Hand-over after the visit to the frame builder

They build machine frames, guards and benches from 45 x 45 aluminium profile. They need an angle bracket for the inside corner where two profiles meet at 90 degrees. We expect 200,000 a year, and they want to pay no more than 0.60 euro each, without screws and nuts.

What it meets:
- The profile face is 45 mm wide, with a central slot. The slot's mouth is 10.2 mm wide and its floor at least 12 mm deep.
- Each profile gets one M8 x 14 flanged button-head screw, ISO 7380-2 (flange 17.8 mm, head 4.4 mm high), into their own slot nut. The nut stays at least 3 mm below the profile face.
- The screws normally sit 22.5 mm from the corner. Fitters want 4 mm of shift either way.

What it must do:
- Carry 1,000 N from the cross profile into the post, up or down, acting at the screw. No permanent bend, and 1.5 times that load before it slips.
- Take 25 Nm on each screw.
- Hold the profiles square within 0.3 degrees.
- Sit within 0.3 mm of the slot's centre and twist no more than 1 degree, because one person fits it with one hand.
- Also mount across a slot or on a flat plate, after hand tools at most.
- Stay inside the 45 mm face, and reach no more than 50 mm along either profile.
- Weigh no more than 50 g. Big guards use hundreds, some on moving doors.

We'll sell a dirt cap for it later. The bracket must hold the cap, which goes on by hand with 50 N at most and comes off with a flat blade. Resellers want their own marking, without paying for a whole new tool.

It is used indoors, dry and dusty, with machine vibration. No colour or coating is asked for.

## Design

**What the joint has to carry**

The screw does the holding. At 25 Nm, with friction of 0.15 in the thread and under a flange of 7.5 mm mean radius, the preload is 25,000 / (0.20 + 0.62 + 1.13) = 12.8 kN. At the same friction between bracket and post, the joint slips at 12.8 x 0.15 = 1.9 kN.

The load acts at the screw, which can sit 26.5 mm from the corner. That gives a moment of 26.5 Nm. It tries to tip the upright leg off the post about its heel or its tip. The shortest lever to the post's screw is 41 - 26.5 = 14.5 mm, so the screw sees at most 1.8 kN extra, far below its preload.

**Two gussets, with the screw between them**

A plain angle with 4 mm legs, 42 mm wide, has a section modulus of 42 x 4² / 6 = 112 mm³ at the leg's root. The load bends it to 1,000 x 22.5 / 112 = 201 MPa. Folded steel would stand that, but weighs about 90 g against the 50 g allowed.

A single rib in the middle would be light, but the profile's slot puts the screw exactly there. So the bracket gets a triangular gusset at each edge, with the screws in the pocket between them.

Each gusset is 3 mm thick at its sloping rim and about 27 mm deep at the corner. Grooves for the cap leave 2.3 mm at the rim. Counting only that thickness, the modulus is 2 x 2.3 x 27² / 6 = 559 mm³ and the bending stress 47 MPa. The direct pull adds about 6 MPa.

**Cast in one shot, in aluminium**

An extruded angle, 6 mm thick and sawn to width, would also meet the load and the mass, at about 89 MPa by the same sum and 49 g once slotted. But every piece would then need two slots and the features that centre it cut afterwards. At 200,000 a year and 0.60 euro, one pressure die casting that needs no machining is the better route. At an estimated 30 s a shot, one cavity needs about 1,670 hours a year.

Zinc would cast well but weighs about 2.4 times as much, over 100 g in this form. A moulded plastic would creep under the screw's seat. The choice is aluminium A380, which yields at 159 MPa. I aim to stay under 95 MPa, 0.6 of that, away from the screw seats. Dry indoor use needs no coat, so the casting is only tumbled.

**Opening the die along the bisector**

If the die opened square to one leg, the other mounting face would need about 1 degree of draft. That alone is three times the squareness allowed. The other leg's slot would also need a slide.

Opened along the bisector of the legs, both mounting faces stand at 45 degrees to the draw. They release without draft and can be cast square. Of the large faces, only the gussets' need draft: 1 degree outside, and 2 degrees inside where the casting shrinks onto the core. The bracket is therefore 42 mm wide at the rim and slightly narrower at the heel.

**Screw slots without slides**

The two die halves also form the slots, shutting on each other along a diagonal through the leg. This seam runs from the mounting face at the heel end to the inner face at the tip end, so each half leaves the end wall that it forms.

The slot is 23.5 mm long at the seam, which lets the seam lie at 12 degrees to the leg and 33 degrees to the draw. A 9 mm hole would force it to about 24 degrees, leaving only 21 degrees to the draw and a more wedging shut-off. The length also gives the fitters their shift. The width is 9 mm at the seam, the ISO 273 clearance for M8. The side walls widen from there by 6 degrees, and a 0.1 mm ledge marks the seam on each.

**Leg length and thickness**

The legs are 42 mm long. At full shift the screw's flange ends at 35.4 mm, and the rest carries the outer locating lug. Legs of the full 50 mm would add at least 2 x 8 x 42 x 4 mm³, or 7 g, and break the mass limit.

With a 4 mm leg the M8 x 14 screw ends 10 mm below the profile face, 2 mm clear of the shallowest floor. Even taken as full cylinders, the two heads clear each other by 7 mm at their normal places and by 1.7 mm with both shifted toward the corner.

**Lugs that centre, then snap off**

Under the flange, the turning screw drags the bracket round with 0.15 x 12.8 kN x 7.5 mm = 14 Nm. Two lugs on each mounting face enter the slot's mouth and stop this. They stand 36.5 mm apart, so each takes at most 395 N, about 20 MPa of shear on its 9.9 x 2 mm root.

They are 9.8 mm wide at the face, which leaves 0.2 mm of play a side and 0.6 degrees of twist each way. They reach 2.5 mm into the mouth, above the nut. They lean along the draw, because a lug standing square to the face would lock in the die.

A long key would centre as well, but pliers could not snap it off. A lug's root has a modulus of 9.9 x 2² / 6 = 6.6 mm³, so at A380's strength of 324 MPa it breaks at 2 to 3 Nm. The root's middle lies 1 mm inside the face, in a recess that leaves a gap of up to 1.5 mm and runs out at the face on the tip side. The stub should stay below the face.

**Cap and marking**

Each gusset has a shallow groove inside, from the middle of the rim toward the corner. It is 16.5 mm long, 0.7 mm deep at the rim, and tapers from 4.4 to 2.5 mm wide. The cap's tongues can wedge there and the rim stops the cap. Both grooves leave the die along the draw.

A changeable insert in the core gives resellers an 8 x 26 mm field on the upright leg. The joint round it leaves a seam 0.05 mm high.

**Trimming and fitting**

The metal enters at the lying leg's tip. The gates are sheared on a small flat, 0.15 mm into the tip's radius, so no stub reaches the mounting face. The pocket's inner corners have 0.8 mm radii, and most outer edges 0.5 mm or more.

No bought part goes into the bracket. On the frame, the fitter puts a nut in each profile, sets the lugs in the first slot and starts its screw. He then brings up the second profile, squares the joint, tightens both screws in turn and presses on the cap.

**Check against the brief**

- Slip: to be tested on the buyer's profile. The sum gives 1.9 kN against 1.5 kN, if assembled dry. But friction of 0.20 in the thread and under the flange would cut the preload to 9.9 kN, and the joint would slip just under 1.5 kN. Oil on the faces lowers it too, so they must be wiped dry, and the screws' friction must be kept below 0.19.
- Bending under 1,000 N: the gussets meet it at about 53 MPa. The legs miss my limit of 95 MPa, and are to be tested. Where no profile backs a leg, I estimate 150 MPa at the outer lug's break-off notch, close to yield. That is the price of lugs that snap off, but 6% below yield is too little under a loaded beam. Before release, each leg must be made thicker behind that notch, to bring it to 95 MPa at most within the 6 g left under the mass limit. A thicker tip is also stiffer and draws more of the load, so its height and the stress have to be worked out together. It must start beyond the flange's 35.4 mm, rise from there at less than 45 degrees to leave the die, and keep clear of the marking field, which now ends 37.5 mm up the upright leg. The model doesn't have this thickening yet.
- 25 Nm: to be tested, as the margin is thin. With the screw shifted toward the corner, the flange bears on 84 mm², so the seat sees 153 MPa against 159. An oiled screw, at friction of 0.10, pulls 18.3 kN and beds in, as the seat then sees 218 MPa. Before release, either dry screws must be prescribed or the seat enlarged. The torque also needs a check after first loading.
- Squareness within 0.3 degrees: to be tested on castings.
- Machine vibration: not shown. Only preload keeps the screws tight, so loosening has to be tested, and the threads need a locking patch if it occurs. Fatigue at the notch has to be worked out with the thicker leg.
- Centring and twist: met, 0.2 mm and 0.6 degrees against 0.3 mm and 1 degree.
- Screw shift of 4 mm: met both ways. The screw takes up 14.5 to 30.5 mm from the heel, and the slot runs from 10 to 33.5 mm.
- Flat mounting: to be tested, by snapping lugs and checking the stubs.
- Size: met, 42 mm wide against 45 mm and 42 mm along each profile against 50 mm, or 44.5 mm overall with the lugs.
- Mass: met, 44 g against 50 g.
- Cap forces: to be tested once the cap exists.
- Marking: met by the insert. The screw's flange crosses the insert's seam and should flatten it.
- Price: not costed. A die without slides, no machining and no coat serve it, but at 30 s a shot one cavity brings in only 120 x 0.60 = 72 euro an hour, metal included. Before the die is ordered, a caster's quote must show whether it needs two.

design.py (build123d, millimetres) builds the pieces and their assembly, and ends with product, the parts list, where each made piece names the folder of its shop programs. Its other words: order: each copy with the way it comes from, and how far; stands: false if it is held, hung or bolted down; mounted: what a wall, door or bench holds; part_of: the larger machine; carries: the load of its use; yearly: how many are made in a year; spec: the ratings, loads, sizes and flows of such a product.

FILE: design.py
"""Die-cast angle bracket for 45 x 45 aluminium profile with slot B10."""
from math import cos, radians, sqrt, tan

from build123d import *


# The mate: 45 x 45 profile with slot B10
HALF_GRID = 22.5  # each screw's usual place, from the corner of the joint
MOUTH = 10.2  # of slot B10
LOAD = 1000  # newtons from the cross profile
SCREW = "flange screw ISO 7380-2 M8x14"  # no washer, 13 kN at 25 Nm; it ends 10 deep in a slot of 12 to 13

# Body
LEG = 42  # the mounting faces are x = 0 and z = 0
WIDTH = 42  # at the rim; it lies within the profile's face
WALL = 4
TIP = 4.5  # the flat at the end of each leg
GUSSET = 3  # at the rim
OUTER_DRAFT = 1
INNER_DRAFT = 2
HEEL_R = 1.5
TIP_R = 1
GATE_TRIM = 0.15  # off the lying leg's tip radius, where the gates are sheared flush
SHOULDER_R = 2
POCKET_R = 0.8
EDGE_R = 0.5

# Two lugs on each mounting face lean along the draw and key the leg in slot B10 against twisting
LUG_PLACES = 3.5, 40  # of their roots, from the heel
LUG_WIDTH = MOUTH - 0.3
LUG_HEIGHT = 2.5
LUG_THICKNESS = 2
LUG_SINK = 1  # the root lies under the face, so a lug broken off for mounting across a slot leaves no stub
LUG_DRAFT = 3
LUG_R = 0.3
RELIEF = 1.5  # the gap round each root
RELIEF_DRAFT = 5
RELIEF_R = 1.5

# Screw slots: they clear the M8 screws of B10 slot nuts, whose flanges bear beside them
SLOT_FROM, SLOT_TO = 10, 33.5  # from the heel; half a grid lies between
SLOT_WIDTH = 9  # at the seam: ISO 273 for M8
SLOT_R = 1.5
SLOT_DRAFT = 6  # about 3.3 along the draw
SEAM_ANGLE = 12  # the die halves shut on a diagonal through each slot
SEAM_STEP = 0.1  # and leave a ledge there on the side walls

# Grooves for the tongues of a cover cap
GROOVE_LENGTH = 16.5
GROOVE_MOUTH, GROOVE_END = 4.5, 2.5
GROOVE_DEPTH = 0.7  # at the rim
GROOVE_DRAFT = 3
GROOVE_END_R = 1
GROOVE_FLOOR_R = 0.3

# Raised seam that the joint round the die's marking insert leaves on the upright leg; the field is flush
FIELD_WIDTH, FIELD_HEIGHT = 8, 26
FIELD_Y, FIELD_Z = 11.5, 24.5
FIELD_SEAM = 0.2
FIELD_RISE = 0.05  # of the seam
FIELD_BEVEL = 50  # over 45, so that the seam's flanks leave the die

RUN_OUT = 1  # how far a cut goes past the face that it opens

# The die opens along the bisector of the legs, square to the gussets' sloping rim.
RIM_MIDDLE = (LEG + TIP) / 2
RIM = Plane((RIM_MIDDLE, 0, RIM_MIDDLE), x_dir=(1, 0, -1), z_dir=(1, 0, 1))
DRAW = Axis(RIM.origin, RIM.z_dir)
BISECTOR = Plane((0, 0, 0), z_dir=RIM.x_dir)
GATE_FLAT = Plane((LEG - TIP_R, 0, TIP_R), z_dir=RIM.x_dir).offset(TIP_R - GATE_TRIM)
SEAM = Plane(Location(((SLOT_FROM + SLOT_TO) / 2, 0, WALL / 2), (0, -SEAM_ANGLE, 0)))


def sides(builder):
    """The near and the far face across the width."""
    faces = builder.faces().sort_by(Axis.Y)
    return [faces[0], faces[-1]]


def roots(place, margin, radius):
    """The roots of a pair of lugs, one on each leg, square to the draw and with a margin all round."""
    middle, apart = (place + LUG_SINK) / 2, (place - LUG_SINK) * sqrt(2)
    with BuildSketch(Plane((middle, 0, middle), x_dir=RIM.x_dir, z_dir=-RIM.z_dir)) as pair:
        with GridLocations(apart, 0, 2, 1):
            Rectangle(LUG_THICKNESS + 2 * margin, LUG_WIDTH + 2 * margin)
        fillet(pair.vertices(), radius)
    return pair.sketch


def reliefs(place):
    """The recesses in which a pair of lugs stands; at the heel they run into one."""
    with BuildPart() as cut:
        extrude(roots(place, RELIEF, RELIEF_R), WALL + RUN_OUT, taper=-RELIEF_DRAFT)
        fillet(cut.edges().group_by(DRAW)[-1], POCKET_R)
    return cut.part


def lugs(place):
    """A pair of lugs, whose rounded ends lead into the profiles' slots."""
    reach = (LUG_SINK + LUG_HEIGHT - LUG_R) * sqrt(2) + LUG_R - LUG_THICKNESS / 2
    length = reach / (1 - tan(radians(LUG_DRAFT))) + LUG_R
    with BuildPart() as pair:
        extrude(roots(place, 0, 2 * LUG_R), length, taper=LUG_DRAFT)
        fillet(pair.edges().group_by(DRAW)[0], LUG_R)
    return pair.part


def wedge():
    """The bracket's outer form."""
    heel, tips, shoulders = [(0, 0)], [(LEG, 0), (0, LEG)], [(LEG, TIP), (TIP, LEG)]
    with BuildPart() as body:
        with BuildSketch(Plane.XZ):
            Polygon(*heel, tips[0], *shoulders, tips[1], align=None)
        extrude(amount=WIDTH / 2, both=True)
        draft(sides(body), RIM, -OUTER_DRAFT)
        for corners, radius in ((shoulders, SHOULDER_R), (tips, TIP_R), (heel, HEEL_R)):
            fillet([body.edges().sort_by_distance((x, 0, z))[0] for x, z in corners], radius)
        fillet([edge for side in sides(body) for edge in side.edges()], EDGE_R)
        split(bisect_by=GATE_FLAT, keep=Keep.BOTTOM)
        for place in LUG_PLACES:
            add(reliefs(place), mode=Mode.SUBTRACT)
            add(lugs(place))
            fillet(body.edges(Select.LAST).group_by(DRAW)[-1], LUG_R)
    return body.part


def pocket():
    """The room between legs and gussets."""
    with BuildPart() as room:
        with Locations((WALL, 0, WALL)):
            Box(LEG, WIDTH - 2 * GUSSET, LEG, align=(Align.MIN, Align.CENTER, Align.MIN))
        draft(sides(room), RIM, -INNER_DRAFT)
        fillet(room.edges(), POCKET_R)
    return room.part


def slots(inner):
    """Both screw slots on the inner or the outer side of the seam, from which they widen."""
    length = (SLOT_TO - SLOT_FROM) / cos(radians(SEAM_ANGLE))
    width, way = (SLOT_WIDTH + 2 * SEAM_STEP, 1) if inner else (SLOT_WIDTH, -1)
    with BuildPart() as cut:
        with BuildSketch(SEAM):
            RectangleRounded(length, width, SLOT_R)
        extrude(amount=WALL + RUN_OUT, dir=(0, 0, way), taper=-SLOT_DRAFT)
        mirror(about=BISECTOR)
    return cut.part


def grooves():
    """Both cap grooves, from the middle of the rim toward the corner."""
    floor = Plane(RIM.location * Pos(Y=WIDTH / 2 - GUSSET + GROOVE_DEPTH) * Rot(X=-90 - GROOVE_DRAFT))
    mouth, end = GROOVE_MOUTH / 2, GROOVE_END / 2
    with BuildPart() as cut:
        with BuildSketch(floor) as outline:
            Polygon((-mouth, -RUN_OUT), (mouth, -RUN_OUT), (end, GROOVE_LENGTH), (-end, GROOVE_LENGTH), align=None)
            fillet(outline.vertices().group_by(Axis.Y)[-1], GROOVE_END_R)
        extrude(amount=-GROOVE_DEPTH - RUN_OUT)
        fillet(sides(cut)[-1].edges(), GROOVE_FLOOR_R)
        mirror(about=Plane.XZ)
    return cut.part


def field():
    """The fine seam round the marking field."""
    with BuildPart() as seam:
        with BuildSketch(Plane.YZ.offset(WALL)):
            with Locations((FIELD_Y, FIELD_Z)):
                Rectangle(FIELD_WIDTH, FIELD_HEIGHT)
                Rectangle(FIELD_WIDTH - 2 * FIELD_SEAM, FIELD_HEIGHT - 2 * FIELD_SEAM, mode=Mode.SUBTRACT)
        extrude(amount=FIELD_RISE, taper=FIELD_BEVEL)
    return seam.part


def make_bracket():
    with BuildPart() as bracket:
        add(wedge())
        add(pocket(), mode=Mode.SUBTRACT)
        fillet(bracket.edges(Select.NEW), EDGE_R)
        add(slots(inner=True), mode=Mode.SUBTRACT)
        add(slots(inner=False), mode=Mode.SUBTRACT)
        add(grooves(), mode=Mode.SUBTRACT)
        add(field())
    return bracket.part


if __name__ == "__main__":
    bracket = make_bracket()
    assembly = Compound(children=[
        Location((0, 0, LUG_HEIGHT)) * bracket,  # Bracket-1
    ])

product = {
    "name": "Angle bracket for 45 x 45 aluminium profile, slot 10",
    "yearly": 200000,
    "pieces": {"Bracket": {"folder": "bracket", "material": "aluminium A380", "finish": "aluminium"}},
    "order": [{"put": ["Bracket-1"]}],
    "part_of": "aluminium profile frame",
    "stands": False,
    "mounted": ["Bracket-1"],  # keyed by its lugs and clamped by one screw and slot nut a leg
    "carries": [{"on": ["Bracket-1"], "newtons": LOAD}],
    "spec": {
        "size": [LEG + LUG_HEIGHT, WIDTH, LEG + LUG_HEIGHT],
        "grams": 44,
        # The load comes in through the screw's flange, and is given at the screw's axis
        "loads": [{"on": "Bracket-1", "newtons": LOAD, "way": [0, 0, -1], "at": [HALF_GRID, 0, LUG_HEIGHT + WALL]}],
        # These faces lie over a slot B10; the slot itself is the profile's
        "mates": [["Bracket-1", "bracket face on 45 profile, B10", [HALF_GRID, 0, LUG_HEIGHT], [0, 0, -1]],
                  ["Bracket-1", "bracket face on 45 profile, B10", [0, 0, LUG_HEIGHT + HALF_GRID], [-1, 0, 0]],
                  ["Bracket-1", f"seat for {SCREW}", [HALF_GRID, 0, LUG_HEIGHT + WALL], [0, 0, 1]],
                  ["Bracket-1", f"seat for {SCREW}", [WALL, 0, LUG_HEIGHT + HALF_GRID], [1, 0, 0]]],
    },
}
